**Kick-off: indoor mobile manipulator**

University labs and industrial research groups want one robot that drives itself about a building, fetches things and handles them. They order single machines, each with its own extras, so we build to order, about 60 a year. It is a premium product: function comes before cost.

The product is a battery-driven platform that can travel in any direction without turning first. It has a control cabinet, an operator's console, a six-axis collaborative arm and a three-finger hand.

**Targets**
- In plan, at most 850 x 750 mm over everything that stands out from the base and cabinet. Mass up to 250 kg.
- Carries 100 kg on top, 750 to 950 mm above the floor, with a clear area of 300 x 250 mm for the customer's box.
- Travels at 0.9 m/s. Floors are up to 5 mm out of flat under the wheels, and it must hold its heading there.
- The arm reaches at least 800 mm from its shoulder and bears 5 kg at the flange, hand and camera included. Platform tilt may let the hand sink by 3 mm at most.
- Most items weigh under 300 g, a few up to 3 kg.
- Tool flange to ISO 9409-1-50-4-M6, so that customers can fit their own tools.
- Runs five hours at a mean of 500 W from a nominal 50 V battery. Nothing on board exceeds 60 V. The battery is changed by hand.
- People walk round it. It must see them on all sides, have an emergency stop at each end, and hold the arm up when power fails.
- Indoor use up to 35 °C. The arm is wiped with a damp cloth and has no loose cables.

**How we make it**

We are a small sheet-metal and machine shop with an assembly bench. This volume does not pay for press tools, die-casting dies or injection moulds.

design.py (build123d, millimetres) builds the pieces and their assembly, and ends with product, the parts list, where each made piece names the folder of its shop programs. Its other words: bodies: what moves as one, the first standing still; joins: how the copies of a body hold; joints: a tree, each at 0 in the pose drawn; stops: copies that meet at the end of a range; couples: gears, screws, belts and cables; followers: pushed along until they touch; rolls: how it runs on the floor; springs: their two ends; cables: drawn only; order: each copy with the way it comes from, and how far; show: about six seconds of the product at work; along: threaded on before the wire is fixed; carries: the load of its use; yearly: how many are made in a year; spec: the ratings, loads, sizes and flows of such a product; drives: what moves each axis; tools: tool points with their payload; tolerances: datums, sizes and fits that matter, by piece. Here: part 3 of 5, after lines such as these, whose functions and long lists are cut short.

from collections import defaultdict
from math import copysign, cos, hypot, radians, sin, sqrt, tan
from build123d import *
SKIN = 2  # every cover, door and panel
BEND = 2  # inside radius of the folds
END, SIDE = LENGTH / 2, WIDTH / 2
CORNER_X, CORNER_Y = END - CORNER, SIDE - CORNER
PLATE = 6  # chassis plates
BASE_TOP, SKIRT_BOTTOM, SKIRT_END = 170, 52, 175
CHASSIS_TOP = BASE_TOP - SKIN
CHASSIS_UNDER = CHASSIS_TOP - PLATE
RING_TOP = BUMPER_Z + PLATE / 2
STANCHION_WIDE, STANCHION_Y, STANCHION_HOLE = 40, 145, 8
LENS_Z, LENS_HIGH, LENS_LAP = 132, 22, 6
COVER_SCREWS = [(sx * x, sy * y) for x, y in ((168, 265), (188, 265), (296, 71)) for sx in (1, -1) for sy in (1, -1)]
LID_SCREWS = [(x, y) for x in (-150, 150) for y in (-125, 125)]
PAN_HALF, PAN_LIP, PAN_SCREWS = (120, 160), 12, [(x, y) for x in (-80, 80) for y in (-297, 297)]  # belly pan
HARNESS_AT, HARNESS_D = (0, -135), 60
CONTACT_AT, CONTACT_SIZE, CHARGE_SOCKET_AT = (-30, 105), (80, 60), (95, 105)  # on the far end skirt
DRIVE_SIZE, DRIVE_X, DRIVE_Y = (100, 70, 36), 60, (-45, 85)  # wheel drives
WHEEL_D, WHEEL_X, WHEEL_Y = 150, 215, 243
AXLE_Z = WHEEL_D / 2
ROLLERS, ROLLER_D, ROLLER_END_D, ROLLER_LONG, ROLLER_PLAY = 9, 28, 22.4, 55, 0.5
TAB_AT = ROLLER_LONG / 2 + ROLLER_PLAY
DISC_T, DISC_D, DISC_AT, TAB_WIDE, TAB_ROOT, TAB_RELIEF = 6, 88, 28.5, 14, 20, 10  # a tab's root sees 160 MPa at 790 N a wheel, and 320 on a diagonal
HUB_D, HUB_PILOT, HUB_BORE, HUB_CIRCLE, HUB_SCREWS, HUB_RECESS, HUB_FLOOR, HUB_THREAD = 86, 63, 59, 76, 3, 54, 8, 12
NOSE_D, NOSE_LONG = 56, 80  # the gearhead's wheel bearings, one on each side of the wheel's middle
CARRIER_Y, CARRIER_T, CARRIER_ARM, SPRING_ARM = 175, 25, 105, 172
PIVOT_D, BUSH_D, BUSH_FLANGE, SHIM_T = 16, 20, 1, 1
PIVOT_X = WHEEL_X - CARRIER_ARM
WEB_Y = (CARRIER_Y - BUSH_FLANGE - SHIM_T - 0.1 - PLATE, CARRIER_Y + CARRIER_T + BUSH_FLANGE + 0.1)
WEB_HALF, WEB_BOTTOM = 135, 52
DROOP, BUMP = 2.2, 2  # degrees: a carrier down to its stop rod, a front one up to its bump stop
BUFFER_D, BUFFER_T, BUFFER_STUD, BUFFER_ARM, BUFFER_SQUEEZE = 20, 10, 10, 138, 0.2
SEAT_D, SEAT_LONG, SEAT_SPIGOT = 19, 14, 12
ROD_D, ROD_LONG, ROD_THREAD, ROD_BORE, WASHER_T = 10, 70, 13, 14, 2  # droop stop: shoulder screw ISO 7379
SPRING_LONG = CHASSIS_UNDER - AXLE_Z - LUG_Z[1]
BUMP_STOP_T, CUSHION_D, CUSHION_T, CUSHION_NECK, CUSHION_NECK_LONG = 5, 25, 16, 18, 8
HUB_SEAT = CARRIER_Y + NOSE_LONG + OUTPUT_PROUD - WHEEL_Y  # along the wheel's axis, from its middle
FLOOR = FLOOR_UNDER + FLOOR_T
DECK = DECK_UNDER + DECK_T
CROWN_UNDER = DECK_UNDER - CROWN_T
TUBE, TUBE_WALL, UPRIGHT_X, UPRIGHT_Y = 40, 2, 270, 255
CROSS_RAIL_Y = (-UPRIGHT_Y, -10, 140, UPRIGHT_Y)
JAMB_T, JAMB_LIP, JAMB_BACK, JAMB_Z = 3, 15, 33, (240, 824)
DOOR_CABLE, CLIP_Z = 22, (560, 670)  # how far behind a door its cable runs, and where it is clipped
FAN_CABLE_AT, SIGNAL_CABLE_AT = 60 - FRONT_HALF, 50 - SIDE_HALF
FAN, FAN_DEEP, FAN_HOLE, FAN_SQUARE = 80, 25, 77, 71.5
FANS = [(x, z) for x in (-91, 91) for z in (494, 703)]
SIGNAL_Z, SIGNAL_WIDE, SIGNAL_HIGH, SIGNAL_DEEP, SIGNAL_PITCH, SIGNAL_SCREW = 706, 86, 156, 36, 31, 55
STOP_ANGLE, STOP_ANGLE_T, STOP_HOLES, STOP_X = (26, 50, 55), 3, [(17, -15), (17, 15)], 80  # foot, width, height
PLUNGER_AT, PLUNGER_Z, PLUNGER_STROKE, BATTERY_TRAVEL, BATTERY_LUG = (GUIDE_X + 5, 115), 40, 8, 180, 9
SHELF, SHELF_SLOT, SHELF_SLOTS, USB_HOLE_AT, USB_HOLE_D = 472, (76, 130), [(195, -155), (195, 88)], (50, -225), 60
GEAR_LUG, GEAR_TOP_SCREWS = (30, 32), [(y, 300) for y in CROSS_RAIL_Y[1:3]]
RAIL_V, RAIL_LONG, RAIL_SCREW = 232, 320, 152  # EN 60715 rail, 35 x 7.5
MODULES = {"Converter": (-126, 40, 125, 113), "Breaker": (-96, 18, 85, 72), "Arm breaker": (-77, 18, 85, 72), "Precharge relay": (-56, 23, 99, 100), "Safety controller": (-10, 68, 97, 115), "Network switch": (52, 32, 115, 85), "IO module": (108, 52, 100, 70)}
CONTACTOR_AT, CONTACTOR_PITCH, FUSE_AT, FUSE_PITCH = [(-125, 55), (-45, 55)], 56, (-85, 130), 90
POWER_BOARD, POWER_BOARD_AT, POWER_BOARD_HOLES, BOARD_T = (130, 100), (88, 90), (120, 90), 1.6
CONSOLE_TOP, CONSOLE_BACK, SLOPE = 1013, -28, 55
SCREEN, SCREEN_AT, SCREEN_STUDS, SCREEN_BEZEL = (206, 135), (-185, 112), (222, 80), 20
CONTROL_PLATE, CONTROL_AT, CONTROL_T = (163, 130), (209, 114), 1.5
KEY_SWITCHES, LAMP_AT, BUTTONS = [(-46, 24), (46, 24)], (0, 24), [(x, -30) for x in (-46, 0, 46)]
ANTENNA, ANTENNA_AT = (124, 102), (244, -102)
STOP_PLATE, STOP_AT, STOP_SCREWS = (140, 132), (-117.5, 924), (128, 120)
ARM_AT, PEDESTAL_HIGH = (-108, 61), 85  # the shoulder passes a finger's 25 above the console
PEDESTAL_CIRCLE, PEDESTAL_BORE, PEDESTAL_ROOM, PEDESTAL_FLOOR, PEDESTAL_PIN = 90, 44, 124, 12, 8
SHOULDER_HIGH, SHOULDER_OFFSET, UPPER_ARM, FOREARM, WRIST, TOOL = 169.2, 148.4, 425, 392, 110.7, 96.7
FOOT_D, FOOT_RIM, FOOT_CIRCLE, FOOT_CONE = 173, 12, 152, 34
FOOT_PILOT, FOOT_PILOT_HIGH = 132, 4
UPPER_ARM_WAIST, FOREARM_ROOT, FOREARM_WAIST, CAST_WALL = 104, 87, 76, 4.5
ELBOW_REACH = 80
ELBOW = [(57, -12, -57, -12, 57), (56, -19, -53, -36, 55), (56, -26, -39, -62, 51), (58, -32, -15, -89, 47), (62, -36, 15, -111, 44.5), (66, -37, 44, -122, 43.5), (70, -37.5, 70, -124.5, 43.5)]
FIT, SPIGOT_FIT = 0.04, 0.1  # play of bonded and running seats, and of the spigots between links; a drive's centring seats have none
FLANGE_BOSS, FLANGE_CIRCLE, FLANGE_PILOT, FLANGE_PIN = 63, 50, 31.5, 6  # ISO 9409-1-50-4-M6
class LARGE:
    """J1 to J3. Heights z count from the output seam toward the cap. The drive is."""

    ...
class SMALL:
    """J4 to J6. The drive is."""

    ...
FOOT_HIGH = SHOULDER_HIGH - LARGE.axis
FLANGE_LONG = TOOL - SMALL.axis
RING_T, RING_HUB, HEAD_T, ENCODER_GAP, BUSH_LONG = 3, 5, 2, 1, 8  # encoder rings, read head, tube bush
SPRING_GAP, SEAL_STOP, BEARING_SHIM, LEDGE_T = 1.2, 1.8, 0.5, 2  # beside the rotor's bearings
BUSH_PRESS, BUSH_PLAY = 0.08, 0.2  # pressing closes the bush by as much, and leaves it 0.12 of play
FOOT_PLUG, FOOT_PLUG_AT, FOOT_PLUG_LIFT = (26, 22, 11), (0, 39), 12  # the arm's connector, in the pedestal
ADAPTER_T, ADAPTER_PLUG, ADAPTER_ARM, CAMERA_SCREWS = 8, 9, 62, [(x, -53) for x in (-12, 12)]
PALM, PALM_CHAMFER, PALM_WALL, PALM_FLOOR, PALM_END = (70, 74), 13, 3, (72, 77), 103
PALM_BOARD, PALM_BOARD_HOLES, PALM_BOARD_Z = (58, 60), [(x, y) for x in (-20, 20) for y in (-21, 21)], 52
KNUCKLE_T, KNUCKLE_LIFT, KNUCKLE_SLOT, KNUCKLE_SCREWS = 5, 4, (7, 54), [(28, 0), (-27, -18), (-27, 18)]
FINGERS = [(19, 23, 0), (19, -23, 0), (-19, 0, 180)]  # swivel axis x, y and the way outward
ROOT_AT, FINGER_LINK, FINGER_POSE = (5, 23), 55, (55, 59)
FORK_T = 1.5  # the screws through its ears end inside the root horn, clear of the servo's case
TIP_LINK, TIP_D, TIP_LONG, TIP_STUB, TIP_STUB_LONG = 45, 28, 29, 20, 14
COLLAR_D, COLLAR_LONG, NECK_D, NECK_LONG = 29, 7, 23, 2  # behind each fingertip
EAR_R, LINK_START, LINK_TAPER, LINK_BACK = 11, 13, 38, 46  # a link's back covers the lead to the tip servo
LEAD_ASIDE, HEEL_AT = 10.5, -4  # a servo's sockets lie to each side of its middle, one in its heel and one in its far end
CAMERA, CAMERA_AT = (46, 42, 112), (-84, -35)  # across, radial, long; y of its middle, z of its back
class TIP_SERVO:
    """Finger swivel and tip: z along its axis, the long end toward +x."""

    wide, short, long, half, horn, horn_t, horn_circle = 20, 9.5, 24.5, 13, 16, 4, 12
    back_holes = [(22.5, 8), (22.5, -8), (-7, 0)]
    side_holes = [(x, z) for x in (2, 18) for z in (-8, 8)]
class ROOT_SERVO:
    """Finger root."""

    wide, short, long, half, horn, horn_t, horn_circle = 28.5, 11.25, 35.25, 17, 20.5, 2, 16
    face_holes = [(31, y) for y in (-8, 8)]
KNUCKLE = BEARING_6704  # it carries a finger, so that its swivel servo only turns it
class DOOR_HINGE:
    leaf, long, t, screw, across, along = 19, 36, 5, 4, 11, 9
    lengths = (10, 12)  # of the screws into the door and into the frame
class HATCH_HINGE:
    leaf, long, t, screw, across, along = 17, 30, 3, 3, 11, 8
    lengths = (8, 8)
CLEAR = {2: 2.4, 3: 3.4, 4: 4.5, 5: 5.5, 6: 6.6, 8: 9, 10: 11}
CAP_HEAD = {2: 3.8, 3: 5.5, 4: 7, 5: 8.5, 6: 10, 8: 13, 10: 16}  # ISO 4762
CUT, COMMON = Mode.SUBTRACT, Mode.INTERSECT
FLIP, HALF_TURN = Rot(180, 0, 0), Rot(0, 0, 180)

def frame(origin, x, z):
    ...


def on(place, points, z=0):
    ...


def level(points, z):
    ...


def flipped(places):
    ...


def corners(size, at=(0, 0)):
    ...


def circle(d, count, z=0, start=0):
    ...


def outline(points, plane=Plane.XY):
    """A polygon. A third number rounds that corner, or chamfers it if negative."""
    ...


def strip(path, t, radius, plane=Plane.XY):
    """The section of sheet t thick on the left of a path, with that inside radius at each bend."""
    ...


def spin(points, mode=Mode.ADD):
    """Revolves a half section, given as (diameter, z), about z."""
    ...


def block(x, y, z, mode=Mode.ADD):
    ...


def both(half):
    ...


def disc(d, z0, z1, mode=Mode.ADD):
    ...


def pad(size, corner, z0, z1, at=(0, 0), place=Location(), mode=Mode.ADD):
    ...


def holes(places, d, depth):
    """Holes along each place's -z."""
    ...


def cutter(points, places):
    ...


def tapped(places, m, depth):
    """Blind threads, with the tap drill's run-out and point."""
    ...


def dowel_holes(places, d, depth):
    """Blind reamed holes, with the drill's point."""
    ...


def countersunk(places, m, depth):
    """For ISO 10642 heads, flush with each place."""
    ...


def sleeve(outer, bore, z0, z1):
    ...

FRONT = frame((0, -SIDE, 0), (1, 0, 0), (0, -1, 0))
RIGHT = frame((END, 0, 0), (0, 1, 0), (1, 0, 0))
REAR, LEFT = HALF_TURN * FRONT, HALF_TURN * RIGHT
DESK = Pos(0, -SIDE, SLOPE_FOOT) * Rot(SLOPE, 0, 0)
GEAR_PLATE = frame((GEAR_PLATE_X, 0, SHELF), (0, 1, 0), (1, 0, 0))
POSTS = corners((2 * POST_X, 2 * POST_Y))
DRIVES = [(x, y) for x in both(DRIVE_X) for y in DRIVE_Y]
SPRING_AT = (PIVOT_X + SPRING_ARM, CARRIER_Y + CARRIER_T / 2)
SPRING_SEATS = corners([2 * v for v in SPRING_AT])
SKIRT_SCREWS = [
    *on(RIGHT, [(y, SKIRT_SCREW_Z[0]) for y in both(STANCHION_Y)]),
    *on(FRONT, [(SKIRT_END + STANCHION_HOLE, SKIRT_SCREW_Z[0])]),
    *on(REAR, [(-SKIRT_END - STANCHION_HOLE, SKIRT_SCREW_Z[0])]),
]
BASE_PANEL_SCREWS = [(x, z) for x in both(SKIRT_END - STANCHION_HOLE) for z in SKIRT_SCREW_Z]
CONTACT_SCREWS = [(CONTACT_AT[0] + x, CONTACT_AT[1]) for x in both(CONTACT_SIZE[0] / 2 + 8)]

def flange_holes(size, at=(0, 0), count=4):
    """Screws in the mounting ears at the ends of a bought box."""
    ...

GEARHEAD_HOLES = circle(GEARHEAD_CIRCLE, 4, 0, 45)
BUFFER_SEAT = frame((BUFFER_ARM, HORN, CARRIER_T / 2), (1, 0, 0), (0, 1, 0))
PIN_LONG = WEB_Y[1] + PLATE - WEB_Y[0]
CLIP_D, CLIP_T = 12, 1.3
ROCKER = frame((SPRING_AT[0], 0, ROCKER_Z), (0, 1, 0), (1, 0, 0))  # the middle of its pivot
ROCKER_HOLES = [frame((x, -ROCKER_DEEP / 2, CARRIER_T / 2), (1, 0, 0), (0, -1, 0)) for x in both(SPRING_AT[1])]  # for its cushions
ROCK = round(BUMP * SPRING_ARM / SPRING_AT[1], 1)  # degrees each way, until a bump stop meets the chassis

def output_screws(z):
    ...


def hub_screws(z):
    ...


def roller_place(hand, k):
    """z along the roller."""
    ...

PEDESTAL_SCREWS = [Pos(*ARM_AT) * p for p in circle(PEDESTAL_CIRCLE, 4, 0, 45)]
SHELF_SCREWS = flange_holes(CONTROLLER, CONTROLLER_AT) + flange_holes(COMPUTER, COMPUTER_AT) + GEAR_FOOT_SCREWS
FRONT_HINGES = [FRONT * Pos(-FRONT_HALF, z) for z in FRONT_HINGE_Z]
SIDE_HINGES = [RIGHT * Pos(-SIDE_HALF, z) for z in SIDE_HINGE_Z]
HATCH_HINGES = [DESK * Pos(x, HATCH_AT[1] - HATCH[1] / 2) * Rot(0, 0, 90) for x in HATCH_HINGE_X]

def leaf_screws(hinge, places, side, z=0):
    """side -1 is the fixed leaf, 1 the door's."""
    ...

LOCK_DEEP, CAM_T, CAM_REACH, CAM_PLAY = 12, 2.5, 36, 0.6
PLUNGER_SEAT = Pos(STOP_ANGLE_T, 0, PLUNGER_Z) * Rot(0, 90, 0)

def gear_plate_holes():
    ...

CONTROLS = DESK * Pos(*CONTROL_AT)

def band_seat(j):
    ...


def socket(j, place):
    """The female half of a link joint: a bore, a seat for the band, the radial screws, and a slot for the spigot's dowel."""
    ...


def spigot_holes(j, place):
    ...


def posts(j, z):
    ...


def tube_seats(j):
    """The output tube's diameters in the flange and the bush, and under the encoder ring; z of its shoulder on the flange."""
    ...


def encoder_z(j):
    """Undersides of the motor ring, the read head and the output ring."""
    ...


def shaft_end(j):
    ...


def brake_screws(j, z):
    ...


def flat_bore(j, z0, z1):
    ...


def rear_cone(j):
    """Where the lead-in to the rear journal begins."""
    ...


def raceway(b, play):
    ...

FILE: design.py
def make_bearing_outer(b):
    with BuildPart() as ring:
        spin([(b.bearing_d, 0), *raceway(b, 0.06), (b.bearing_d, b.bearing_wide)])
    return ring.part


def make_wave_spring(j):
    return sleeve(j.front.bearing_d - 0.4, j.front.ledge + 0.6, 0, SPRING_GAP)


def make_bearing_shim(j):
    return sleeve(j.rear.bearing_d - 0.2, j.rear.ledge, 0, BEARING_SHIM)


def make_tube_bush(j):
    outer, bore, end = j.shaft_bore + BUSH_PRESS, tube_seats(j)[0] - FIT + BUSH_PLAY, shaft_end(j)
    with BuildPart() as bush:
        spin([(bore, end - BUSH_LONG, -0.4), (outer, end - BUSH_LONG, -0.3), (outer, end), (bore, end)])
    return bush.part


def make_brake(j):
    with BuildPart() as body:
        add(sleeve(j.brake, j.rear.journal + 6.2, j.z_brake, j.z_brake + j.brake_high))
        disc(j.brake_circle - 5, j.z_brake + 2, j.z_brake + 5, CUT)
        holes(brake_screws(j, j.z_brake + j.brake_high), CLEAR[3], j.brake_high)
    return body.part


def make_brake_disc(j):
    """Its hub backs the rear bearing's inner ring."""
    with BuildPart() as rotor:
        disc(j.rear.shoulder, j.z_brake, j.z_brake + 1)
        disc(j.rear.journal + 6, j.z_brake + 1, encoder_z(j)[0])
        disc(j.brake_circle - 6, j.z_brake + 2.2, j.z_brake + 4.8)
        disc(j.rear.journal + 0.4, j.z_brake, rear_cone(j) + 0.3, CUT)
        flat_bore(j, j.z_brake, encoder_z(j)[0])
    return rotor.part


def make_motor_encoder(j):
    z = encoder_z(j)[0]
    with BuildPart() as ring:
        disc(j.encoder, z, z + RING_T)
        flat_bore(j, z, z + RING_T)
    return ring.part


def ring_screw(j):
    """The output ring's set screw; a driver reaches it over the low side of the housing's rim."""
    return Pos(-tube_seats(j)[1] / 2 - 4 + FIT / 4, 0, encoder_z(j)[2] + RING_T + RING_HUB / 2) * Rot(0, -90, 0)


def make_output_encoder(j):
    bore, z = tube_seats(j)[1], encoder_z(j)[2]
    with BuildPart() as ring:
        disc(j.encoder, z, z + RING_T)
        disc(bore + 8, z, z + RING_T + RING_HUB)
        disc(bore, z, z + RING_T + RING_HUB, CUT)
        holes([ring_screw(j)], 3, 5)
    return ring.part


def make_encoder_head(j):
    z, foot = encoder_z(j)[1], j.z_brake + j.brake_high
    with BuildPart() as head:
        add(sleeve(j.brake, j.head_bore, z, z + HEAD_T))
        with Locations(*brake_screws(j, 0)):
            disc(7, foot, z)
        holes(brake_screws(j, z + HEAD_T), CLEAR[3], z + HEAD_T - foot)
    return head.part


GRIP_D, GRIP_INSET, LEAD_NOTCH, PLUG_HIGH = 11, 5, 14, 6.5  # a split grommet holds the trunk at each board's rim
WINDOW_AT, WINDOW_CORNER, WINDOW_BORE = (0, -2), 2, (8, 12)  # and another in the window over the output tube
PEG_BACK, PEG_INSET = 4.6, 2.15  # Micro-Fit 3.0: its pegs from the mouth, and from the end pins


def board_place(j):
    """The electronics face the motor, and every socket faces the cap."""
    return Pos(0, 0, j.z_board + BOARD_T) * FLIP


def trunk_grip(j):
    return j.board / 2 - GRIP_INSET, 0


def plug_window(j):
    """It passes the trunk's Micro-Fit plug, 11 over the latch and 0.85 longer than its pitches."""
    return 12, 3 * j.ways // 2 + 2


def make_window_grommet(j):
    wide, long = plug_window(j)
    with BuildPart() as grommet:
        pad((wide + 2.6, long + 2.6), WINDOW_CORNER + 1.3, -1, 0)
        pad((wide, long), WINDOW_CORNER, 0, BOARD_T)
        pad((wide + 2.6, long + 2.6), WINDOW_CORNER + 1.3, BOARD_T, BOARD_T + 1)
        pad(WINDOW_BORE, WINDOW_BORE[0] / 2 - 0.1, -1, BOARD_T + 1, mode=CUT)
    return grommet.part


def socket_pegs(j):
    half = 3 * (j.ways / 2 - 1) / 2 - PEG_INSET
    return [(mouth - PEG_BACK, y) for mouth in (-j.tube_plug, j.branch_plug) for y in both(half)]


def joint_board(j):
    with BuildPart() as board:
        disc(j.board, 0, BOARD_T)
        pad(plug_window(j), WINDOW_CORNER, 0, BOARD_T, WINDOW_AT, mode=CUT)
        holes(level([trunk_grip(j)], BOARD_T), GRIP_D, BOARD_T)
        block((trunk_grip(j)[0], j.board), both(3.5), (0, BOARD_T), CUT)
        holes([Rot(0, 0, angle) * Pos(j.board / 2, 0, BOARD_T) for angle in both(j.lead_angle)], LEAD_NOTCH, BOARD_T)
        holes(posts(j, BOARD_T), 3.2, BOARD_T)
        holes(level(socket_pegs(j), BOARD_T), 3, BOARD_T)
    return board.part


def make_large_joint_board():
    return joint_board(LARGE)


def make_small_joint_board():
    return joint_board(SMALL)


FOOT_PIN = Pos(FOOT_CIRCLE / 2, 0, 0)


def make_pedestal():
    pilot, top = FOOT_PILOT - SPIGOT_FIT, PEDESTAL_HIGH + FOOT_PILOT_HIGH
    with BuildPart() as riser:
        spin([(PEDESTAL_BORE, 0, -1), (FOOT_D, 0, -1), (FOOT_D, PEDESTAL_HIGH, -1), (pilot, PEDESTAL_HIGH), (pilot, top, -0.7), (PEDESTAL_ROOM, top, -0.5),
              (PEDESTAL_ROOM, PEDESTAL_FLOOR, 1), (PEDESTAL_BORE, PEDESTAL_FLOOR, -1)])
        holes(circle(PEDESTAL_CIRCLE, 4, PEDESTAL_FLOOR, 45), CLEAR[10], PEDESTAL_FLOOR)
        holes(circle(PEDESTAL_CIRCLE, 2, PEDESTAL_FLOOR), PEDESTAL_PIN, PEDESTAL_FLOOR)
        tapped(foot_screws(PEDESTAL_HIGH), 8, 21)
        dowel_holes([Pos(0, 0, PEDESTAL_HIGH) * FOOT_PIN], FLANGE_PIN, 5)
    return riser.part


def make_foot_connector():
    long, wide, high = FOOT_PLUG
    with BuildPart() as pair:
        pad((long - 6, wide - 2), 2, 0, FOOT_PLUG_LIFT)
        pad((long, wide), 1, FOOT_PLUG_LIFT, FOOT_PLUG_LIFT + high)
    return pair.part


def foot_screws(z):
    return circle(FOOT_CIRCLE, 4, z, 45)


def make_foot():
    j = LARGE
    with BuildPart() as foot:
        spin([(FOOT_PILOT, FOOT_PILOT_HIGH + 1), (FOOT_PILOT, 0, -0.7), (FOOT_D, 0, -1), (FOOT_D, FOOT_RIM, 3), (j.barrel - 1, FOOT_CONE, 18), (j.barrel - 1, FOOT_HIGH), (j.socket, FOOT_HIGH), (j.socket, FOOT_CONE - 8)])
        socket(j, Pos(0, 0, FOOT_HIGH))
        holes(foot_screws(FOOT_CONE), 17, FOOT_CONE - FOOT_RIM)
        holes(foot_screws(FOOT_RIM), CLEAR[8], FOOT_RIM)
        dowel_holes([FOOT_PIN * FLIP], FLANGE_PIN, 7)
    return foot.part


def arm_tube(j, long, root, waist, tip):
    """The skin of a waisted arm tube between its shoulders."""
    with BuildPart() as skin:
        with BuildSketch(Plane.XZ):
            with BuildLine():
                ThreePointArc((root / 2, 0), (waist / 2, long / 2), (tip / 2, long))
                Polyline((tip / 2, long), (0, long), (0, 0), (root / 2, 0))
            make_face()
        revolve(axis=Axis.Z)
    return skin.part


def tube_room(j, long, root, waist, tip, past=1):
    wall, taper = 2 * CAST_WALL, 16
    with BuildPart() as room:
        with BuildSketch(Plane.XZ):
            with BuildLine():
                a, b = ((root - wall) / 2 - 1, taper), ((tip - wall) / 2 - 1, long - taper)
                ThreePointArc(a, ((waist - wall) / 2, long / 2), b)
                end, bore = j.spigot + past, j.dish / 2
                Polyline(b, (bore, long - 4), (bore, long + end), (0, long + end), (0, -end), (bore, -end), (bore, 4), a)
            make_face()
        revolve(axis=Axis.Z)
    return room.part


UPPER_TUBE = (LARGE, UPPER_ARM - 2 * LARGE.reach, LARGE.branch, UPPER_ARM_WAIST, LARGE.branch)
FORE_TUBE = (SMALL, FOREARM - ELBOW_REACH - SMALL.reach, FOREARM_ROOT - 1, FOREARM_WAIST, SMALL.branch)


def far_spigot(sizes):
    """The forearm's two sockets have their slots on opposite sides."""
    return Pos(0, 0, sizes[1]) * FLIP * Rot(0, 0, 180 * (sizes is FORE_TUBE))


def link_tube(sizes):
    j, long = sizes[:2]
    spigot = j.socket - SPIGOT_FIT
    with BuildPart() as tube:
        add(arm_tube(*sizes))
        spin([(0, -j.spigot), (spigot, -j.spigot, -0.7), (spigot, 0), (0, 0)])
        spin([(0, long), (spigot, long), (spigot, long + j.spigot, -0.7), (0, long + j.spigot)])
        add(tube_room(*sizes), mode=CUT)
        spigot_holes(j, Location())
        spigot_holes(j, far_spigot(sizes))
    return tube.part


def make_upper_arm():
    return link_tube(UPPER_TUBE)


def make_forearm():
    return link_tube(FORE_TUBE)


ELBOW_SOCKET = Pos(ELBOW_REACH, 0, -LARGE.reach) * Rot(0, 90, 0)


def elbow_body(walls):
    sections = []
    for (x0, z0, x1, z1, half), wall in zip(ELBOW, walls):
        inner, outer = Vector(x0, 0, z0), Vector(x1, 0, z1)
        across = (outer - inner).normalized()
        with BuildSketch(Plane((inner + outer) / 2, x_dir=-across, z_dir=across.cross(Vector(0, 1, 0)))) as sketch:
            Ellipse((outer - inner).length / 2 - wall, half - wall - 0.01)
        sections.append(sketch.sketch)
    with BuildPart() as body:
        loft(sections)
    return body.part


def elbow_room(past=1, stock=0):
    with BuildPart() as room:
        add(elbow_body((9, 6.5, 5.5, 5.5, 5.5, 6 + stock / 2, 8.5 + stock / 2)))
        disc(LARGE.socket - 7, -LARGE.band - 1, past)
        with Locations(ELBOW_SOCKET):
            disc(SMALL.socket - 7, stock - SMALL.band - 1, past)
    return room.part


def make_elbow():
    with BuildPart() as elbow:
        add(elbow_body([0] * len(ELBOW)))
        for j, place in ((LARGE, Location()), (SMALL, ELBOW_SOCKET)):
            with Locations(place):
                disc(band_seat(j), -j.band, 0)
        add(elbow_room(), mode=CUT)
        socket(LARGE, Location())
        socket(SMALL, ELBOW_SOCKET)
    return elbow.part


FLANGE_FACE = Pos(0, 0, -FLANGE_LONG) * FLIP


def flange_screws(z):
    return circle(FLANGE_CIRCLE, 4, z, 45)


def make_tool_flange():
    j, face = SMALL, -FLANGE_LONG
    with BuildPart() as flange:
        spin([(j.socket, 0), (j.branch, 0), (j.branch, face + 7, -3), (FLANGE_BOSS, face + 7), (FLANGE_BOSS, face, -0.5), (FLANGE_PILOT, face, -0.5), (FLANGE_PILOT, face + 6), (20, face + 6), (20, face + 14, -0.5), (j.socket, face + 14, 1)])
        socket(j, Location())
        holes([FLANGE_FACE * p for p in flange_screws(0)], 6, 14)
        holes([FLANGE_FACE * Pos(FLANGE_CIRCLE / 2, 0, 0)], FLANGE_PIN, 14)
    return flange.part


# ================================================================ Hand: z runs from the tool flange toward the fingertips
PALM_SCREW_Z = ADAPTER_T + ADAPTER_PLUG / 2
SWIVEL_Z = PALM_FLOOR[1] + TIP_SERVO.half
PALM_CABLE_HOLES, FINGER_LEADS = [(-11, y) for y in both(20)], [(-11, 20.7), (-11, -20), (-11, 18.4)]
FINGER_PLUGS, TRUNK_PLUG, UPRIGHT_PLUG = [(23, y) for y in (11.5, -11.5, 0)], (-6, 23.5), 10  # Micro-Fit sockets on the board's open side, and their height
PALM_CABLE_D = 8
CAMERA_PLUG, CAMERA_LEAD_Z = -21, 32
CAMERA_LEAD = frame((0, -PALM[1] / 2, CAMERA_LEAD_Z), (1, 0, 0), (0, -1, 0))


def palm_outline(inset, z):
    x, y, cut = PALM[0] / 2 - inset, PALM[1] / 2 - inset, PALM_CHAMFER - inset * (2 - sqrt(2))
    half = [(x, cut - y), (x, y - cut), (x - cut, y), (cut - x, y)]
    return outline([(s * u, s * v, 7) for s in (1, -1) for u, v in half], Plane.XY.offset(z))


def palm_screws(inset):
    return [Rot(0, 0, angle) * Pos(PALM[angle % 180 // 90] / 2 - inset, 0, PALM_SCREW_Z) * Rot(0, 90, 0) for angle in (0, 90, 180, 270)]


def swivel_place(finger):
    x, y, way = finger
    return Pos(x, y, SWIVEL_Z) * Rot(0, 0, way + 180)


def swivel_screws():
    return [swivel_place(f) * p for f in FINGERS for p in level(TIP_SERVO.back_holes, -TIP_SERVO.half)]


def make_hand_adapter():
    with BuildPart() as plate:
        extrude(palm_outline(0, 0), ADAPTER_T, dir=(0, 0, 1))
        slant = sum(PALM) / 2 - PALM_CHAMFER  # the arm for the camera runs on from the palm's chamfers
        side = [(28, 0), (28, 28 - slant), (20, 20 - slant, 7), (20, -ADAPTER_ARM, 3)]
        extrude(outline(side + [(-x, *rest) for x, *rest in side[::-1]]), ADAPTER_T, dir=(0, 0, 1))
        extrude(palm_outline(PALM_WALL + 0.1, ADAPTER_T), ADAPTER_PLUG, dir=(0, 0, 1))
        disc(FLANGE_PILOT - SPIGOT_FIT, -4, 0)
        top = ADAPTER_T + ADAPTER_PLUG
        disc(20, -4, top, CUT)
        holes(flange_screws(top), 11, ADAPTER_PLUG)
        holes(flange_screws(ADAPTER_T), CLEAR[6], ADAPTER_T)
        holes([Pos(FLANGE_CIRCLE / 2, 0, 0) * FLIP], FLANGE_PIN, 7)
        holes(level(CAMERA_SCREWS, ADAPTER_T), CLEAR[4], ADAPTER_T)
        tapped(palm_screws(PALM_WALL + 0.1), 3, 6.5)
    return plate.part


def make_palm():
    with BuildPart() as palm:
        extrude(palm_outline(0, ADAPTER_T), PALM_END - ADAPTER_T, dir=(0, 0, 1))
        extrude(palm_outline(PALM_WALL, ADAPTER_T), PALM_FLOOR[0] - ADAPTER_T, dir=(0, 0, 1), mode=CUT)
        extrude(palm_outline(PALM_WALL, PALM_FLOOR[1]), PALM_END - PALM_FLOOR[1], dir=(0, 0, 1), mode=CUT)
        for s in both(1):  # the two paired servos show at the corners
            block((0, PALM[0]), (s * 11, s * PALM[1]), (PALM_FLOOR[1], PALM_END), CUT)
        floor = PALM_FLOOR[1] - PALM_FLOOR[0]
        holes(swivel_screws(), CLEAR[2], floor)
        holes(level(PALM_CABLE_HOLES, PALM_FLOOR[1]), PALM_CABLE_D, floor)
        holes(level(PALM_BOARD_HOLES + KNUCKLE_SCREWS, PALM_FLOOR[1]), 3, floor)
        countersunk(palm_screws(0), 3, PALM_WALL)
        holes([CAMERA_LEAD], 7, PALM_WALL)
    return palm.part


KNUCKLE_TOP, KNUCKLE_LIP = PALM_END + KNUCKLE_T, 24.5


def make_knuckle_plate():
    seats = level([finger[:2] for finger in FINGERS], KNUCKLE_TOP)
    with BuildPart() as plate:
        extrude(palm_outline(0, PALM_END), KNUCKLE_T, dir=(0, 0, 1))
        with Locations(*seats[:2]):
            disc(KNUCKLE.bearing_d + 4, -KNUCKLE_T, 0)
        fillet([edge for edge in plate.edges().filter_by(Axis.Z) if edge.is_interior], 5)
        cutter([(0, 1), (KNUCKLE.bearing_d + FIT + 2.6, 1), (KNUCKLE.bearing_d + FIT, -0.3), (KNUCKLE.bearing_d + FIT, -KNUCKLE.bearing_wide), (0, -KNUCKLE.bearing_wide)], seats)
        holes(seats, KNUCKLE_LIP, KNUCKLE_T)
        pad(KNUCKLE_SLOT, KNUCKLE_SLOT[0] / 2 - 0.01, PALM_END, KNUCKLE_TOP, mode=CUT)  # the fingers' leads
        countersunk(level(KNUCKLE_SCREWS, KNUCKLE_TOP), 3, KNUCKLE_T)
    return plate.part


def make_palm_board():
    with BuildPart() as board:
        pad(PALM_BOARD, 13, 0, BOARD_T)
        holes(level(PALM_BOARD_HOLES, BOARD_T), 3.2, BOARD_T)
    return board.part


def make_wrist_camera():
    wide, deep, long = CAMERA
    y, back = CAMERA_AT
    with BuildPart() as camera:
        extrude(outline([(y - deep / 2, back, 20), (y + deep / 2, back, 12), (y + deep / 2, back + long, 3), (y - deep / 2, back + long, 3)], Plane.YZ), wide / 2, both=True)
        fillet(camera.faces().filter_by(Axis.X).edges(), 2.5)
        for s in both(1):
            pad((26, long - 22), 12, -0.8, 0, place=frame((s * wide / 2, y - 4, back + long / 2 + 6), (0, 1, 0), (s, 0, 0)), mode=CUT)  # side panel
            with Locations(frame((s * wide / 2, y - 4, back + 36), (0, 1, 0), (s, 0, 0))):
                disc(24, -1, 2)
                disc(12, 1, 2, CUT)
            block((s * (wide / 2 - 1.5), s * wide), (y + 9, y + 13), (back + 14, back + long), CUT)
        holes([Pos(0, y, back + long)], 26, 4)
        block(both(20), (y, CAMERA_SCREWS[0][1] + 8), (-8, 0))
        holes(level(CAMERA_SCREWS, 0), 4, 8)
    return camera.part


def horn_screws(servo, z, count=4):
    return circle(servo.horn_circle, count, z, 45 if count == 4 else 0)


def horn_face(servo):
    return servo.half + servo.horn_t


def tip_servo_holes():
    s = TIP_SERVO
    return flipped(level(s.back_holes, -s.half)) + [frame((x, s.wide / 2, z), (1, 0, 0), (0, 1, 0)) for x, z in s.side_holes]


def root_servo_holes():
    return [turn * p for turn in (Location(), FLIP) for p in level(ROOT_SERVO.face_holes, ROOT_SERVO.half)]


def servo_case(servo, screws):
    with BuildPart() as case:
        pad((servo.short + servo.long, servo.wide), 2, -servo.half, servo.half, ((servo.long - servo.short) / 2, 0))
        disc(6.1, -servo.half, servo.half, CUT)
        holes(screws, 2, 4.5)
    return case.part


def make_tip_servo():
    return servo_case(TIP_SERVO, tip_servo_holes())


def make_root_servo():
    return servo_case(ROOT_SERVO, root_servo_holes())


def horn_holes(servo, idler):
    return horn_screws(servo, horn_face(servo)) + ([FLIP * p for p in horn_screws(servo, horn_face(servo), 2)] if idler else [])


def servo_horn(servo, idler):
    with BuildPart() as horn:
        disc(6, -servo.half - 0.1 if idler else -servo.half + 1, servo.half + 0.1)
        for turn in [Location(), FLIP][: 1 + idler]:
            with Locations(turn):
                disc(servo.horn, servo.half + 0.1, horn_face(servo))
        holes(horn_holes(servo, idler), 2, servo.horn_t)
    return horn.part


def make_swivel_horn():
    return servo_horn(TIP_SERVO, False)


def make_root_horn():
    return servo_horn(ROOT_SERVO, True)


def make_tip_horn():
    return servo_horn(TIP_SERVO, True)


HUB_TOP = horn_face(TIP_SERVO) + KNUCKLE_LIFT
KNUCKLE_SEAT = KNUCKLE_TOP - KNUCKLE.bearing_wide - SWIVEL_Z


def drive_pins(z):
    """Two screw heads on the horn turn the hub."""
    return horn_screws(TIP_SERVO, z)[::2]


def fork_screws(z):
    return circle(TIP_SERVO.horn_circle, 4, z)


def make_knuckle_hub():
    s, journal = TIP_SERVO, KNUCKLE.journal + 0.01
    low, roof = s.half + 0.2, horn_face(s) + 0.1
    with BuildPart() as hub:
        spin([(0, roof), (s.horn + 0.4, roof), (s.horn + 0.4, low, -0.3), (journal + 2, low), (journal + 2, KNUCKLE_SEAT), (journal, KNUCKLE_SEAT), (journal, HUB_TOP, -0.4), (0, HUB_TOP)])
        holes(drive_pins(HUB_TOP), CAP_HEAD[2] + 0.1, HUB_TOP - roof)
        holes(fork_screws(HUB_TOP), 2, HUB_TOP - roof)
    return hub.part


ROOT = frame((ROOT_AT[0], 0, ROOT_AT[1]), (0, 0, 1), (0, 1, 0))  # on the knuckle: x along the finger, y outward


def make_knuckle_fork():
    y, (x, z) = horn_face(ROOT_SERVO) + FORK_T, ROOT_AT
    with BuildPart() as fork:
        extrude(strip([(-y, z + EAR_R), (-y, 0), (y, 0), (y, z + EAR_R)], FORK_T, BEND, Plane.YZ.offset(-9)), 9 + x + EAR_R, dir=(1, 0, 0))
        extrude(outline([(-9, -1), (x + EAR_R, -1), (x + EAR_R, z + EAR_R, EAR_R - 0.5), (x - EAR_R, z + EAR_R, EAR_R - 0.5), (x - EAR_R, z - 4), (-9, 8)], Plane.XZ), y, both=True, mode=COMMON)
        holes(fork_screws(FORK_T), CLEAR[2] - 0.2, FORK_T)
        holes([ROOT * p * Pos(0, 0, FORK_T) for p in horn_holes(ROOT_SERVO, True)], CLEAR[2] - 0.2, FORK_T)
    return fork.part


def make_finger_link():
    z, back, end = ROOT_SERVO.half + SKIN, ROOT_SERVO.wide / 2 + SKIN + BEND, FINGER_LINK + EAR_R
    with BuildPart() as link:
        extrude(strip([(-back + 3, -z), (back, -z), (back, z), (-back + 3, z)], SKIN, BEND, Plane.YZ.offset(LINK_START)), end - LINK_START, dir=(1, 0, 0))
        side = [(LINK_START, back + 1), (LINK_BACK, back + 1), (LINK_BACK, EAR_R), (end, EAR_R, EAR_R - 0.5), (end, -EAR_R, EAR_R - 0.5), (FINGER_LINK - 6, -EAR_R), (LINK_TAPER, -back + 3), (LINK_START, -back + 3)]
        extrude(outline(side), z, both=True, mode=COMMON)
        holes([p * Pos(0, 0, SKIN) for p in root_servo_holes()], CLEAR[2] - 0.2, SKIN)
        holes([Pos(FINGER_LINK, 0, 0) * p * Pos(0, 0, SKIN) for p in horn_holes(TIP_SERVO, True)], CLEAR[2] - 0.2, SKIN)
    return link.part


TIP_BACK = TIP_SERVO.wide / 2 + 3
TIP_AXIS = Pos(TIP_LINK, 0, 0) * Rot(0, 90, 0)


def make_tip_link():
    s, half, neck = TIP_SERVO, horn_face(TIP_SERVO) - 0.5, -COLLAR_LONG - NECK_LONG
    end = TIP_LINK + neck
    with BuildPart() as stub:  # its barb holds and seals the fingertip
        spin([(0, neck), (NECK_D, neck), (NECK_D, -COLLAR_LONG), (COLLAR_D, -COLLAR_LONG, -1), (COLLAR_D, 0), (TIP_STUB, 0), (TIP_STUB, 8), (TIP_STUB + 1.2, 8), (TIP_STUB, 12), (TIP_STUB, TIP_STUB_LONG), (0, TIP_STUB_LONG)])
    with BuildPart() as link:
        extrude(outline([(-12, TIP_BACK, 2), (end, TIP_BACK, 1), (end, -TIP_BACK, 1), (-12, -TIP_BACK, 9)]), half, both=True)
        for z in both(1):
            extrude(outline([(s.long + 3, z * half), (end, z * (half - 3)), (end, z * half)], Plane.XZ), TIP_BACK, both=True, mode=CUT)
        block((-s.short - 0.3, s.long + 4), (-TIP_BACK, s.wide / 2), both(s.half + 0.3), CUT)
        block((-TIP_BACK, 0), (-TIP_BACK, HEEL_AT + 3), (-s.half - 0.3, 3 - LEAD_ASIDE), CUT)  # the lead's way through the heel
        disc(s.horn + 1, -half, half, CUT)
        block(both(s.horn / 2 + 0.5), (-TIP_BACK, 0), both(half), CUT)
        holes([p * Pos(0, 0, 3) for p in tip_servo_holes()[len(s.back_holes):]], CLEAR[2], 3)
        with Locations(TIP_AXIS):
            add(stub.part)
        holes([TIP_AXIS * Pos(0, 0, TIP_STUB_LONG)], 10.2, 4)  # pressure sensor
        holes([TIP_AXIS * Pos(0, 0, TIP_STUB_LONG)], 4, TIP_STUB_LONG + TIP_LINK - s.long)
    return link.part


def make_fingertip():
    with BuildPart() as tip:
        spin([(TIP_STUB - 0.6, 0), (TIP_D, 0), (TIP_D, TIP_LONG, TIP_D / 2 - 1), (0, TIP_LONG), (0, TIP_LONG - 4), (TIP_STUB - 0.6, TIP_LONG - 4, TIP_STUB / 2 - 1)])
    return tip.part


def make_pressure_sensor():
    with BuildPart() as sensor:
        disc(10, TIP_STUB_LONG - 4, TIP_STUB_LONG)
    return sensor.part


# ================================================================ Layout: every copy's place, its body and its step of assembly
PLACES, BODIES, FASTENERS = defaultdict(list), defaultdict(list, frame=[]), {}
JOINS, JOINTS, STOPS, COUPLES, FOLLOWERS, AXES, SPRINGS, TYRES, CABLES = ([] for _ in range(9))
X, Y, Z = Vector(1, 0, 0), Vector(0, 1, 0), Vector(0, 0, 1)


def numbers(vector):
    return [round(v, 5) for v in vector]


def point(place, *at):
    return (place * Pos(*at)).position


def way(place, direction=Z):
    return point(place, *direction) - place.position


# Screws go in with thread lock, but for those in plastics, in lock nuts, on covers and on boards
DRY = ("Cap screw M5x80", "Button screw M6x10", "Button screw M3x6", "Button screw M3x8", "Button screw M4x10")


def fastener(kind, standard, m, length):
    name = f"{kind} screw M{m}x{length}"
    name += "" if kind == "Pan" or name in DRY else ", thread lock"
    FASTENERS[name] = f"{standard} M{m}x{length}"
    return name


def cap_screw(m, length):
    return fastener("Cap", "ISO4762", m, length)


def button_screw(m, length):
    return fastener("Button", "ISO7380", m, length)


def pan_screw(m, length):
    return fastener("Pan", "ISO7045", m, length)


def countersunk_screw(m, length):
    return fastener("Countersunk", "ISO10642", m, length)


def copy(name, place, body):
    PLACES[name].append(place)
    BODIES[body].append(f"{name}-{len(PLACES[name])}")
    return BODIES[body][-1]


def join(kind, piece, *others):
    JOINS.extend([piece, other, kind] for other in others)


def hinge(name, parent, child, place, axis=Z, **more):
    JOINTS.append({"name": name, "type": "hinge", "on": parent, "moves": child, "at": numbers(place.position), "axis": numbers(way(place, axis)), **more})

class Bench:
    """The steps of one assembly or subassembly."""

    def __init__(self, body="frame"):
        self.body, self.steps = body, []

    def step(self, copies, origin=None, travel=None, **more):
        self.steps.append({"put": copies, **({"from": numbers(origin), "travel": round(travel)} if origin and self.steps else {}), **more})

    def put(self, name, place=Location(), origin=None, travel=60, body=None, **more):
        one = copy(name, place, body or self.body)
        self.step([one], origin, travel, **more)
        return one

    def unit(self, parts, place, origin=None, travel=60):
        """The parts of one bought unit, as (name, body)."""
        copies = [copy(name, place, body) for name, body in parts]
        self.step(copies, origin, travel)
        return copies

    def fasten(self, name, places, travel=None, body=None, through=None):
        """Screws, nuts and spacers, each coming down its own z; through gives the way in to that start."""
        ways, copies, travel = defaultdict(list), [], travel or int(FASTENERS[name].rpartition("x")[2]) + 4
        for place in places:
            copies.append(copy(name, place, body or self.body))
            if through:
                self.step(copies[-1:], path=through(place.position, way(place) * travel))
            else:
                ways[tuple(round(v, 4) + 0 for v in way(place))].append(copies[-1])
        for origin, some in ways.items():
            self.step(some, Vector(origin), travel)
        return copies

    def clinch(self, sheet, m, places):
        """Clinch nuts, pressed into the back of a sheet at these places."""
        join("press", sheet, *self.fasten(f"Clinch nut M{m}", flipped(places), 5))

    def grommet(self, hole, wall, place, body=None):
        self.put(f"Grommet {hole}x{wall}", place, way(place), wall + 4, body)

    def mount(self, name, group, origin=None, travel=None, **more):
        self.steps.append({"group": name, "steps": group.steps})
        self.step(["@" + name], origin, travel, **more)


def moves(*stations):
    return [numbers(b - a) for a, b in zip(stations, stations[1:]) if (b - a).length > 0.5]


def a_door(home, lift):
    """Out of the cabinet: to the aisle between uprights and skin, along it, and through the nearest door."""
    p = home + lift
    out, half = (X * copysign(1, p.X), END) if END - abs(p.X) < SIDE - abs(p.Y) else (Y * copysign(1, p.Y), SIDE)
    return moves(home, p, p + out * (half - 20 - p.dot(out)), out * (half - 20) + Z * p.Z, out * (half + 40) + Z * p.Z)


def the_sill(home, lift):
    """Out of the console, down through its sill."""
    p = home + lift
    return moves(home, p, Vector(p.X / 2, -165, p.Z), Vector(p.X / 2, -165, DECK - 90))


def at(place, places):
    return [place * p for p in places]


def panel_fitting(bench, name, place, wall, nut="Panel nut M22"):
    fitting = bench.put(name, place, way(place), 60)
    bench.fasten(nut, [place * Pos(0, 0, -wall) * FLIP], 48)
    return fitting


def lay_rocker(shop):
    unit = Bench("rocker")
    side = ROCKER * Pos(0, 0, -CARRIER_T / 2)
    beam = unit.put("Rocker beam", side)
    cushions = [unit.put("Rocker cushion", place, -Z, CUSHION_NECK_LONG + 4) for place in at(side, ROCKER_HOLES)]
    join("press", beam, *cushions)
    for side in (ROCKER, ROCKER * FLIP):
        join("press", beam, unit.put("Pivot bush", side * Pos(0, 0, CARRIER_T / 2), way(side), 15))
    unit.put("Pivot shim", ROCKER * FLIP * Pos(0, 0, CARRIER_T / 2 + BUSH_FLANGE), -X, 10)
    shop.mount("rocker", unit, -Z, 140)
    pin = ROCKER * Pos(0, 0, WEB_Y[1] + PLATE - SPRING_AT[1]) * Rot(0, 0, 90)
    shop.put("Pivot pin", pin, X, PIN_LONG + 8)
    shop.put("Pivot clip", pin * Pos(0, 0, -PIN_LONG - 0.325 - CLIP_T), -Z, 20)
    hinge("rocker", "frame", "rocker", ROCKER, range=[-ROCK, ROCK])
    return cushions


def lay_wheel(shop, sx, sy, top, cushions):
    front = sx > 0
    name = f"{'front' if front else 'rear'} {'left' if sy > 0 else 'right'}"
    arm, wheel, hand = name + " carrier", name + " wheel", sx * sy
    hub = frame((sx * WHEEL_X, sy * WHEEL_Y, AXLE_Z), (0, 0, -1), (0, sy, 0))
    motor = frame((sx * WHEEL_X, sy * CARRIER_Y, AXLE_Z), (0, 0, -1), (0, sy, 0))
    pivot = frame((sx * PIVOT_X, sy * (CARRIER_Y + CARRIER_T / 2), AXLE_Z), (sx, 0, 0), (0, -sx, 0))
    out = way(hub)

    rim = Bench(wheel)
    rim.put("Wheel hub", hub)
    for side in (hub, hub * FLIP):
        rim.put("Right wheel disc" if hand > 0 else "Left wheel disc", side, way(side), 45)
        rim.fasten(button_screw(5, 16), at(side, hub_screws(DISC_AT + DISC_T)))
    rollers = []
    for k in range(ROLLERS):
        place, roller = hub * roller_place(hand, k), f"{name} roller {k + 1}"
        rollers.append(rim.unit([("Roller", roller), ("Roller sleeve", wheel)], place, way(place, X), 40)[0])
        rim.fasten(cap_screw(5, 80), [place * Pos(0, 0, TAB_AT + DISC_T)])
        rim.fasten("Lock nut M5", [place * FLIP * Pos(0, 0, TAB_AT + DISC_T)], 14)
        hinge(roller, wheel, roller, place)

    unit = Bench(arm)
    side = pivot * Pos(0, 0, -CARRIER_T / 2)
    carrier = unit.put("Wheel carrier", side)
    buffer = unit.put("Bump stop" if front else "Buffer", side * BUFFER_SEAT, Z, BUFFER_STUD + 4)
    for side in (pivot, pivot * FLIP):
        join("press", carrier, unit.put("Pivot bush", side * Pos(0, 0, CARRIER_T / 2), way(side), 15))
    unit.put("Pivot shim", frame((sx * PIVOT_X, sy * (CARRIER_Y - BUSH_FLANGE), AXLE_Z), (0, 0, 1), (0, -sy, 0)), -out, 10)
    case, shaft = unit.unit([("Gearmotor", arm), ("Gearmotor shaft", wheel)], motor, -out, NOSE_LONG + 15)
    unit.fasten(button_screw(6, 35), at(motor * Pos(0, 0, CARRIER_T), GEARHEAD_HOLES))
    unit.mount(wheel, rim, out, 60)
    unit.fasten(cap_screw(6, 16), at(hub, output_screws(HUB_SEAT + HUB_FLOOR)), 30, wheel)

    seat = Pos(sx * SPRING_AT[0], sy * SPRING_AT[1], CHASSIS_UNDER)
    if not front:
        spring = unit.put("Carrier spring", seat * Pos(0, 0, -SPRING_LONG), Z, 60, "frame")
    shop.mount(arm, unit, -Z, 140)
    pin = frame((sx * PIVOT_X, sy * (WEB_Y[1] + PLATE), AXLE_Z), (0, 0, 1), (0, sy, 0))
    shop.put("Pivot pin", pin, out, PIN_LONG + 8)
    shop.put("Pivot clip", pin * Pos(0, 0, -PIN_LONG - 0.325 - CLIP_T), -Z, 20)
    head, rod = seat * Pos(0, 0, -SEAT_LONG - ROD_LONG), Bench()
    rod.put("Stop rod", head * FLIP)
    washer = rod.put("Stop washer", head, Z, ROD_LONG + ROD_THREAD + 4)
    shop.mount(name + " stop rod", rod, -Z, ROD_LONG + ROD_THREAD + 4)

    rise = BUMP if front else 0
    hinge(name + " suspension", "frame", arm, pivot, range=[-DROOP, rise])  # it droops into a dip in the floor
    STOPS.extend({"joint": name + " suspension", "at": angle, "between": pair} for angle, pair in ((-DROOP, [carrier, washer]), (rise, [buffer, top])))
    if front:  # the robot's weight keeps the carrier against the rocker's cushion
        FOLLOWERS.append({"joint": name + " suspension", "between": [carrier, cushions[sy > 0]], "toward": 1})
        STOPS.append({"joint": "rocker", "at": sy * ROCK, "between": [buffer, top]})
    else:
        SPRINGS.append({"copy": spring, "from": [arm, numbers(point(seat, 0, 0, -SPRING_LONG))], "to": ["frame", numbers(seat.position)]})
    hinge(wheel, arm, wheel, hub, Z * sy)
    AXES.append({"joint": wheel, "by": [case, shaft], "rated": 24, "peak": 60, "speed": 800, "brake": True})
    TYRES.append([wheel, *rollers])


def lay_base(shop):
    top = shop.put("Chassis top")
    webs = [shop.put("Pivot web", turn * Pos(0, y, 0), -Z, 30) for turn in (Location(), HALF_TURN) for y in WEB_Y]
    join("weld", top, *webs, *[shop.put("Spring seat", place, -Z, 10) for place in level(SPRING_SEATS, CHASSIS_UNDER)])
    join("weld", top, *[shop.put("Rocker web", Pos(SPRING_AT[0] + y - SPRING_AT[1], 0, 0), -Z, 30) for y in WEB_Y])
    for x in both(WEB_HALF - 10):
        join("weld", shop.put("Cross web", Pos(x, 0, 0), -Z, 125), top, webs[0], webs[2])
    spots = [face * Pos(u, 0, -SKIN) for face in (FRONT, REAR) for u in both(SKIRT_END)]
    spots += [face * Pos(s * (STANCHION_Y - STANCHION_HOLE), 0, -SKIN) for face in (RIGHT, LEFT) for s in both(1)]
    stanchions = [shop.put("Stanchion", place, -Z, 30) for place in spots]
    ring = shop.put("Chassis ring", origin=-Z)
    join("weld", top, *stanchions)
    join("weld", ring, *stanchions)
    for x, y in POSTS:
        shop.put("Post", Pos(x, y, CHASSIS_TOP), Z)
    shop.fasten(cap_screw(10, 25), flipped(level(POSTS, CHASSIS_UNDER)))
    for spot in DRIVES:
        shop.put("Wheel drive", Pos(*spot, CHASSIS_UNDER) * FLIP, -Z, 130)
        shop.fasten(button_screw(4, 6), flipped(level(flange_holes(DRIVE_SIZE, spot, 2), CHASSIS_UNDER - 2)))
    cushions = lay_rocker(shop)
    for sx, sy in corners((2, 2)):
        lay_wheel(shop, sx, sy, top, cushions)
    shop.put("Belly pan", origin=-Z)  # the running gear is serviced from below, on jacks under the ring's corners
    shop.fasten(button_screw(5, 8), flipped(level(PAN_SCREWS, RING_TOP - PLATE - SKIN)))
    for name, turn in (("End skirt", Location()), ("Charging skirt", HALF_TURN)):
        end = Bench()
        sheet = end.put(name, turn)
        for y, angle in ((CORNER_Y, 0), (-CORNER_Y, -90)):
            place = turn * Pos(CORNER_X, y, LENS_Z) * Rot(0, 0, angle)
            inward = way(place, Vector(-1, -1, 0).normalized())
            join("glue", end.put("Corner lens", place, inward), sheet, end.put("Light strip", place, inward))
        if name == "Charging skirt":
            end.put("Charging contacts", LEFT * Pos(*CONTACT_AT), X)
            end.fasten(button_screw(3, 8), on(LEFT, CONTACT_SCREWS))
            panel_fitting(end, "Charge socket", LEFT * Pos(*CHARGE_SOCKET_AT), SKIN)
        shop.mount(name.lower(), end, way(turn, X), 170)
        shop.fasten(button_screw(3, 8), at(turn, SKIRT_SCREWS))
    for face in (FRONT, REAR):
        shop.put("Base panel", face, way(face))
        shop.fasten(button_screw(3, 8), on(face, BASE_PANEL_SCREWS))
    for name, screws in (("Base cover", COVER_SCREWS), ("Base lid", LID_SCREWS)):
        shop.put(name, origin=Z, travel=100)
        shop.fasten(button_screw(3, 8), level(screws, BASE_TOP))
    shop.grommet(HARNESS_D, PLATE + SKIN, Pos(*HARNESS_AT, BASE_TOP))
    join("glue", ring, shop.put("Bumper", in_place="wound"))  # pushed onto the ring's edge all round and butted


def lay_frame():
    """The cabinet's weldment."""
    jig = Bench()
    floor = jig.put("Cabinet floor")
    uprights = [jig.put("Upright", Pos(x, y, FLOOR) * Rot(0, 0, 180 * (y > 0)), Z) for x, y in corners((2 * UPRIGHT_X, 2 * UPRIGHT_Y))]
    join("weld", floor, *uprights)
    pan = Bench()
    shelf = pan.put("Shelf")
    pan.clinch(shelf, 4, level(SHELF_SCREWS, SHELF - SKIN))
    jig.mount("shelf", pan, Z, 390)
    join("weld", shelf, *uprights)
    z, rails = CROWN_UNDER - TUBE / 2, []
    for k, x in enumerate(both(UPRIGHT_X)):
        rails.append(jig.put("Side rail", frame((x, -UPRIGHT_Y - TUBE / 2, z), (1, 0, 0), (0, 1, 0)), Z))
        join("weld", rails[-1], *uprights[2 * k : 2 * k + 2])
    for y in CROSS_RAIL_Y:
        rails.append(jig.put("Cross rail", frame((TUBE / 2 - UPRIGHT_X, y, z), (0, -1, 0), (1, 0, 0)), Z))
        join("weld", rails[-1], *rails[:2])
    for rail, (u, _) in zip(rails[3:], GEAR_TOP_SCREWS):
        join("weld", rail, jig.put("Gear lug", GEAR_PLATE * Pos(u, 0), -Z, 20))
    plate = Bench()
    crown = plate.put("Crown plate")
    join("weld", crown, *plate.fasten("Weld nut M10", flipped(at(Pos(0, 0, CROWN_UNDER), PEDESTAL_SCREWS)), 12))
    jig.mount("crown", plate, Z, 60)
    join("weld", crown, *rails)
    for name, turn in (("right", Location()), ("left", HALF_TURN)):
        side = Bench()
        shell = side.put("Cabinet shell", turn)
        jambs = [side.put("Side jamb", turn * RIGHT, way(turn, -X))]
        inset = Pos(0, 0, -SKIN - JAMB_T / 2)
        for place, inward in ((FRONT * inset, Y), (REAR * inset * Rot(0, 180, 0), -Y)):
            jambs.append(side.put("Front jamb", turn * place, way(turn, inward)))
        join("weld", shell, *jambs)
        for jamb, hinges in ((jambs[0], SIDE_HINGES), (jambs[2], at(HALF_TURN, FRONT_HINGES))):
            side.clinch(jamb, 4, leaf_screws(DOOR_HINGE, at(turn, hinges), -1, -SKIN - JAMB_T))
        jig.mount(name + " shell", side, way(turn, X), 140)
        join("weld", shell, floor, crown)
    return jig


def lay_gear_plate():
    bench = Bench()
    plate, spots = bench.put("Gear plate", GEAR_PLATE), corners(POWER_BOARD_HOLES, POWER_BOARD_AT)
    bench.clinch(plate, 4, on(GEAR_PLATE, [p for pair in gear_plate_holes() for p in pair], -SKIN))
    bench.clinch(plate, 3, on(GEAR_PLATE, spots, -SKIN))
    *contactors, fuse, rail_holes = gear_plate_holes()
    rail = bench.put("DIN rail", GEAR_PLATE * Pos(0, RAIL_V), X)
    bench.fasten(button_screw(4, 6), on(GEAR_PLATE, rail_holes, 1))
    for name, (u, *_) in MODULES.items():
        join("clamp", rail, bench.put(name, GEAR_PLATE * Pos(u, RAIL_V), Y, RAIL_LONG))  # each slides on from the rail's end and holds by its own clip
    for name, spot, screws in zip(("Contactor", "Contactor", "Main fuse"), CONTACTOR_AT + [FUSE_AT], contactors + [fuse]):
        bench.put(name, GEAR_PLATE * Pos(*spot), X)
        bench.fasten(cap_screw(4, 8), on(GEAR_PLATE, screws, 4))
    bench.fasten("Standoff 10", on(GEAR_PLATE, spots), 12)
    bench.put("Power board", GEAR_PLATE * Pos(*POWER_BOARD_AT, 10), X)
    bench.fasten(button_screw(3, 6), on(GEAR_PLATE, spots, 10 + BOARD_T))
    return bench


def lay_door(shop, name, piece, face, kind, hinges, lock, edge, stop, fit_out=None):
    """A door with its hinges and its quarter-turn lock; lock has x toward the free edge. It is hooked in there first."""
    size, out, latch = kind.__name__.split("_")[0].title(), way(face), name + " lock"
    bench = Bench(name)
    door = bench.put(piece, face)
    bench.clinch(door, kind.screw, leaf_screws(kind, hinges, 1, -SKIN))
    leaves = [bench.unit([(size + " hinge fixed", "frame"), (size + " hinge leaf", name)], place, out, 20) for place in hinges]
    bench.fasten(countersunk_screw(kind.screw, kind.lengths[0]), leaf_screws(kind, hinges, 1, kind.t))
    body, plug = bench.unit([("Lock body", name), ("Lock plug", latch)], lock, out, 25)
    bench.fasten("Lock nut M19", [lock * Pos(0, 0, -SKIN) * FLIP], 20)
    bench.put("Lock cam", lock, -out, 12, latch)
    bench.fasten(button_screw(4, 6), [lock * Pos(0, 0, -LOCK_DEEP - 0.5 - CAM_T) * FLIP], body=latch)
    if fit_out:
        fit_out(bench, door, face)
    swing = {"at": numbers(point(lock, edge, 0, -SKIN)), "axis": numbers(way(lock, Y)), "angle": 2.4}
    shop.mount(name, bench, turn=swing, path=[numbers(way(lock, -X) * 17), numbers(out * 60)])
    shop.fasten(countersunk_screw(kind.screw, kind.lengths[1]), leaf_screws(kind, hinges, -1, kind.t))
    hinge(name, "frame", name, hinges[0] * Pos(0, 0, kind.t), -Y, range=[0, 180], after={latch: 90}, holds_by=leaves[0])
    hinge(latch, name, latch, lock, range=[0, 90], holds_by=[body, plug])
    STOPS.extend([{"joint": name, "at": 0, "between": [door, stop]}, {"joint": name, "at": 180, "between": leaves[0]}])


def fit_clips(bench, door, face, u):
    join("glue", door, *[bench.put("Cable clip", face * Pos(u, z), -way(face), 10) for z in CLIP_Z])


def fit_fans(bench, door, face):
    fit_clips(bench, door, face, FAN_CABLE_AT)
    for spot in FANS:
        bench.put("Fan", face * Pos(*spot, -SKIN), -way(face))
        bench.fasten(button_screw(3, 8), on(face, corners((FAN_SQUARE, FAN_SQUARE), spot)))


def fit_signal_light(bench, door, face):
    fit_clips(bench, door, face, SIGNAL_CABLE_AT)
    place = face * Pos(0, SIGNAL_Z)
    copies = [copy("Signal light", place, bench.body)]
    copies += [copy(colour + " lens", place * Pos(0, k * SIGNAL_PITCH), bench.body) for k, colour in ((1, "Red"), (0, "Yellow"), (-1, "Green"))]
    bench.step(copies, way(face), 30)
    bench.fasten(button_screw(4, 10), flipped(on(place, [(0, v) for v in both(SIGNAL_SCREW)], -SKIN)))


def lay_console():
    bench, out = Bench(), way(DESK)
    sill = bench.put("Console sill")
    walls = [bench.put("Console back", origin=Z), bench.put("Right cheek", origin=X, travel=100), bench.put("Left cheek", origin=-X, travel=100)]
    lid = Bench()
    hood = lid.put("Console hood")
    stop = lid.put("Hatch stop", DESK, -out)
    lid.clinch(hood, 3, leaf_screws(HATCH_HINGE, HATCH_HINGES, -1, -SKIN))
    stops = (("right", RIGHT * Pos(*STOP_AT)), ("left", LEFT * Pos(-STOP_AT[0], STOP_AT[1])))
    for wall, (_, place) in zip(walls[1:], stops):
        bench.clinch(wall, 3, on(place, corners(STOP_SCREWS), -SKIN))
    bench.mount("hood", lid, Z, 180)
    join("weld", sill, *walls, hood)
    join("weld", hood, *walls, stop)
    join("weld", *walls)
    studs = flipped(on(DESK, corners(SCREEN_STUDS, SCREEN_AT)))
    copies = [copy("Clinch stud", place, "frame") for place in studs]
    bench.step(copies, out, 14)
    join("press", hood, *copies)
    for place in level([(x, ANTENNA_AT[1]) for x in both(ANTENNA_AT[0])], CONSOLE_TOP):
        join("glue", hood, bench.put("Antenna", place, path=the_sill(place.position, Z * -70)))
    bench.put("Screen", DESK * Pos(*SCREEN_AT), path=the_sill(point(DESK, *SCREEN_AT), out * -34))
    bench.fasten("Nut M3", [place * Pos(0, 0, SKIN + 2) for place in studs], 40, through=the_sill)
    bench.put("Control plate", CONTROLS, out)
    for name, spots in (("Key switch", KEY_SWITCHES), ("Push button", BUTTONS)):
        for place in on(CONTROLS, spots, CONTROL_T):
            panel_fitting(bench, name, place, CONTROL_T + SKIN)
    panel_fitting(bench, "Pilot lamp", CONTROLS * Pos(*LAMP_AT, CONTROL_T), CONTROL_T + SKIN, "Panel nut M12")
    for side, place in stops:
        stop_unit = Bench()
        stop_unit.put("Stop plate", place)
        stop_unit.put("Stop guard", place * Pos(0, 0, CONTROL_T), way(place))
        panel_fitting(stop_unit, "Stop button", place * Pos(0, 0, CONTROL_T + 2), CONTROL_T + 2)
        bench.mount(side + " stop", stop_unit, way(place), 60)
        bench.fasten(button_screw(3, 6), on(place, corners(STOP_SCREWS), CONTROL_T))
    return bench


def lay_plunger(shop, bracket):
    """It catches the battery half drawn, where both handles can be taken. Gives how the battery's lug pushes it aside going in."""
    bench, seat, name = Bench(), bracket * PLUNGER_SEAT, "battery plunger"
    bench.put("Battery stop", bracket)
    plunger = bench.unit([("Plunger body", "frame"), ("Plunger pin", name)], seat, way(seat), 30)
    bench.fasten("Panel nut M12", [seat * Pos(0, 0, -STOP_ANGLE_T) * FLIP], 25)
    shop.mount("out-stop", bench, Z, 30)
    shop.fasten(button_screw(5, 10), on(bracket, STOP_HOLES, STOP_ANGLE_T))
    JOINTS.append({"name": name, "type": "slide", "on": "frame", "moves": name, "at": numbers(seat.position), "axis": numbers(way(seat)), "range": [0, PLUNGER_STROKE], "holds_by": plunger})
    STOPS.extend({"joint": name, "at": end, "between": plunger} for end in (0, PLUNGER_STROKE))
    return {plunger[1]: numbers(way(seat) * (PLUNGER_STROKE - 0.5))}
